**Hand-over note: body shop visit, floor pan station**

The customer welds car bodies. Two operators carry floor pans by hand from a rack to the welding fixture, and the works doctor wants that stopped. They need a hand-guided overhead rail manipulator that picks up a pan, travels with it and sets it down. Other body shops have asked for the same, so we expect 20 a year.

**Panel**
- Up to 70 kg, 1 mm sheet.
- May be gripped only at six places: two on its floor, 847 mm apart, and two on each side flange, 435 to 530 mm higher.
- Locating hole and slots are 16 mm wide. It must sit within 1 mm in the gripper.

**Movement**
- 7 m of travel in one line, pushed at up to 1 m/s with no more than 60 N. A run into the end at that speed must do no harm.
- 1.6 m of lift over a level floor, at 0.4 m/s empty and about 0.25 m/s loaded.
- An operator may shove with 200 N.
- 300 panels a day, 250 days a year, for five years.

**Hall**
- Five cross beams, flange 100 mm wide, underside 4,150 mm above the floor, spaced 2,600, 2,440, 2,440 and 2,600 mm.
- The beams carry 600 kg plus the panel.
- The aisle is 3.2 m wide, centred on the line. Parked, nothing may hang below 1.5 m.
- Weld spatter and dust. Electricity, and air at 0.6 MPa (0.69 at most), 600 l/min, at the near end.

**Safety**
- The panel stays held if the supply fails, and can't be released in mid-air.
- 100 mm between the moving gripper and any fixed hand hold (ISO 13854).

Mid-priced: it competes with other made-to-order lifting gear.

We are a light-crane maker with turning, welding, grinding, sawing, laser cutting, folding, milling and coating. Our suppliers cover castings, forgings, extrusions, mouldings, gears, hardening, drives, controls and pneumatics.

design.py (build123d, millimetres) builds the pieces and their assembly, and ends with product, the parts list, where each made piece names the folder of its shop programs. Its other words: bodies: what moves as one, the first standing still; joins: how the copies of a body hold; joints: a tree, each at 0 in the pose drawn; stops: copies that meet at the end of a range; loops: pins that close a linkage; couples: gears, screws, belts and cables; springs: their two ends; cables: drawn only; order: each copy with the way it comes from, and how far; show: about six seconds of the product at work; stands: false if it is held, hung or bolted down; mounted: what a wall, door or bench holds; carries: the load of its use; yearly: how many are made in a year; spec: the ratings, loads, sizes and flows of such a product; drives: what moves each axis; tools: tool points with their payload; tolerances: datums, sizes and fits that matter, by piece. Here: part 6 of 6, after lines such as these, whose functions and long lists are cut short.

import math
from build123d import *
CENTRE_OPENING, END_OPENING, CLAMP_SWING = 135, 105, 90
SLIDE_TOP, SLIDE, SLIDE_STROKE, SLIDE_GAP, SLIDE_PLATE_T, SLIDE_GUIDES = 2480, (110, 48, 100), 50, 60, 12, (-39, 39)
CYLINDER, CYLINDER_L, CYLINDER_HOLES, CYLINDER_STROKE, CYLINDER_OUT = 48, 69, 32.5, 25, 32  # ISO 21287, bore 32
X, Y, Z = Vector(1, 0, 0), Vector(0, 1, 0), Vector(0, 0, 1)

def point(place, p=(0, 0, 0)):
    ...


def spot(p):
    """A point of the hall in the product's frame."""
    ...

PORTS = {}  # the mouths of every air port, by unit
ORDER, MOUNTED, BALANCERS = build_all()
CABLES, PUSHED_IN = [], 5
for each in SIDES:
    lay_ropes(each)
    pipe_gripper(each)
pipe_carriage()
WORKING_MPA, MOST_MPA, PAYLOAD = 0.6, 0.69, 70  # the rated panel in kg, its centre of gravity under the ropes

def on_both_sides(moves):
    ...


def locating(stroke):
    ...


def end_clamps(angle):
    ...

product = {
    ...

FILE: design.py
    # All air, no electric part; every coil and tube is of spatter-proof polyurethane
    # Supply rails, each from the hall's main through a filter regulator, a yellow coil and a check valve:
    #   lift air, left, 0.6 MPa, 450 l/min, tube 12: manifold > throttle > pendant (up; down, throttled to 450 l/min) > right chamber > link > left chamber.
    #     All four ports of the chambers have a burst valve, so a failed hose leaves the load hanging. "Down" keeps 0.15 MPa back, so the ropes never go slack.
    #     At the top the home valve holds the pendant's "up" on until "down" is pressed: the loaded gripper is then pulled onto its buffers with 570 N, before friction.
    #   gripper air, right, 0.6 MPa, 100 l/min, tube 8 and 6: manifold > right drop coil > stop valve > regulator > the valve in each handle's box, piloted by its two buttons.
    #     Right valve > distributor > side pins, hold-down, four end clamps. Left valve > lower distributor > slides with the centre pins, centre clamps.
    #     A delay valve holds each centre clamp back for 0.6 s, until its pin is home; both open through the branch block on the crossbar.
    #     Every actuator port is metered out: pins are home in 0.25 and 0.5 s, clamps shut in 1 s.
    #   The buttons work in one order only, each on the air of the step before:
    #     1 right "shut": regulator > the six seat valves, the lever valve (shut while fingers are shimmed) and the sequence valve (open above 0.4 MPa), in series.
    #     2 left "shut": the distributor's grip gallery.
    #     3 left "open": regulator > interlock.   4 right "open": the lower distributor's release gallery > the interlock's second way.
    #   The interlock is open only while the chambers (left drop coil) hold 0.1 to 0.25 MPa. The empty gripper hangs at 0.32, so the fixture must carry the whole panel
    #     and about 30 kg of the gripper; a lost pilot shuts it.
    #   stop line, tube 6, fed by an orifice in the pendant: pendant > signal coil > stop valve > both handles. Each of the three latching stop buttons, or a cut tube, vents it:
    #     the pendant then shuts "up" and "down", and the stop valve dumps the gripper's air; shut toggles stay shut.
    "cables": CABLES,
    "order": ORDER,
    "show": [{"move": locating(-CYLINDER_STROKE) | end_clamps(-CLAMP_SWING), "seconds": 0.6}, {"move": {"right lift": 1100}, "seconds": 1.5},
             {"move": locating(0), "seconds": 0.3}, {"move": end_clamps(0), "seconds": 0.5},
             {"move": on_both_sides({"slide": SLIDE_STROKE}), "seconds": 0.3}, {"move": on_both_sides({"centre clamp": CLAMP_SWING}), "seconds": 0.5},
             {"move": {"right lift": 0}, "seconds": 1.5},
             {"move": {"travel": 1800}, "seconds": 1.8}],
    "carries": [{"on": ["Finger foot-1", "Finger foot-2", *[f"End finger-{k}" for k in range(1, 5)]], "newtons": 10 * PAYLOAD}],
    "tolerances": {"together": [["Root plate", "Trolley beam"]]},
    "stands": False,
    "mounted": MOUNTED,
    "spec": {"grams": 470000,
             "loads": [{"in": b["housing"], "bar": 10 * MOST_MPA} for b in BALANCERS.values()],
             "flows": [{"of": "air", "bar": 10 * WORKING_MPA, "in": spot(point(PORTS["chamber", 1], -3 * Z)), "out": spot(point(PORTS["link", 1], -3 * Z)), "bore": 5}]},
}
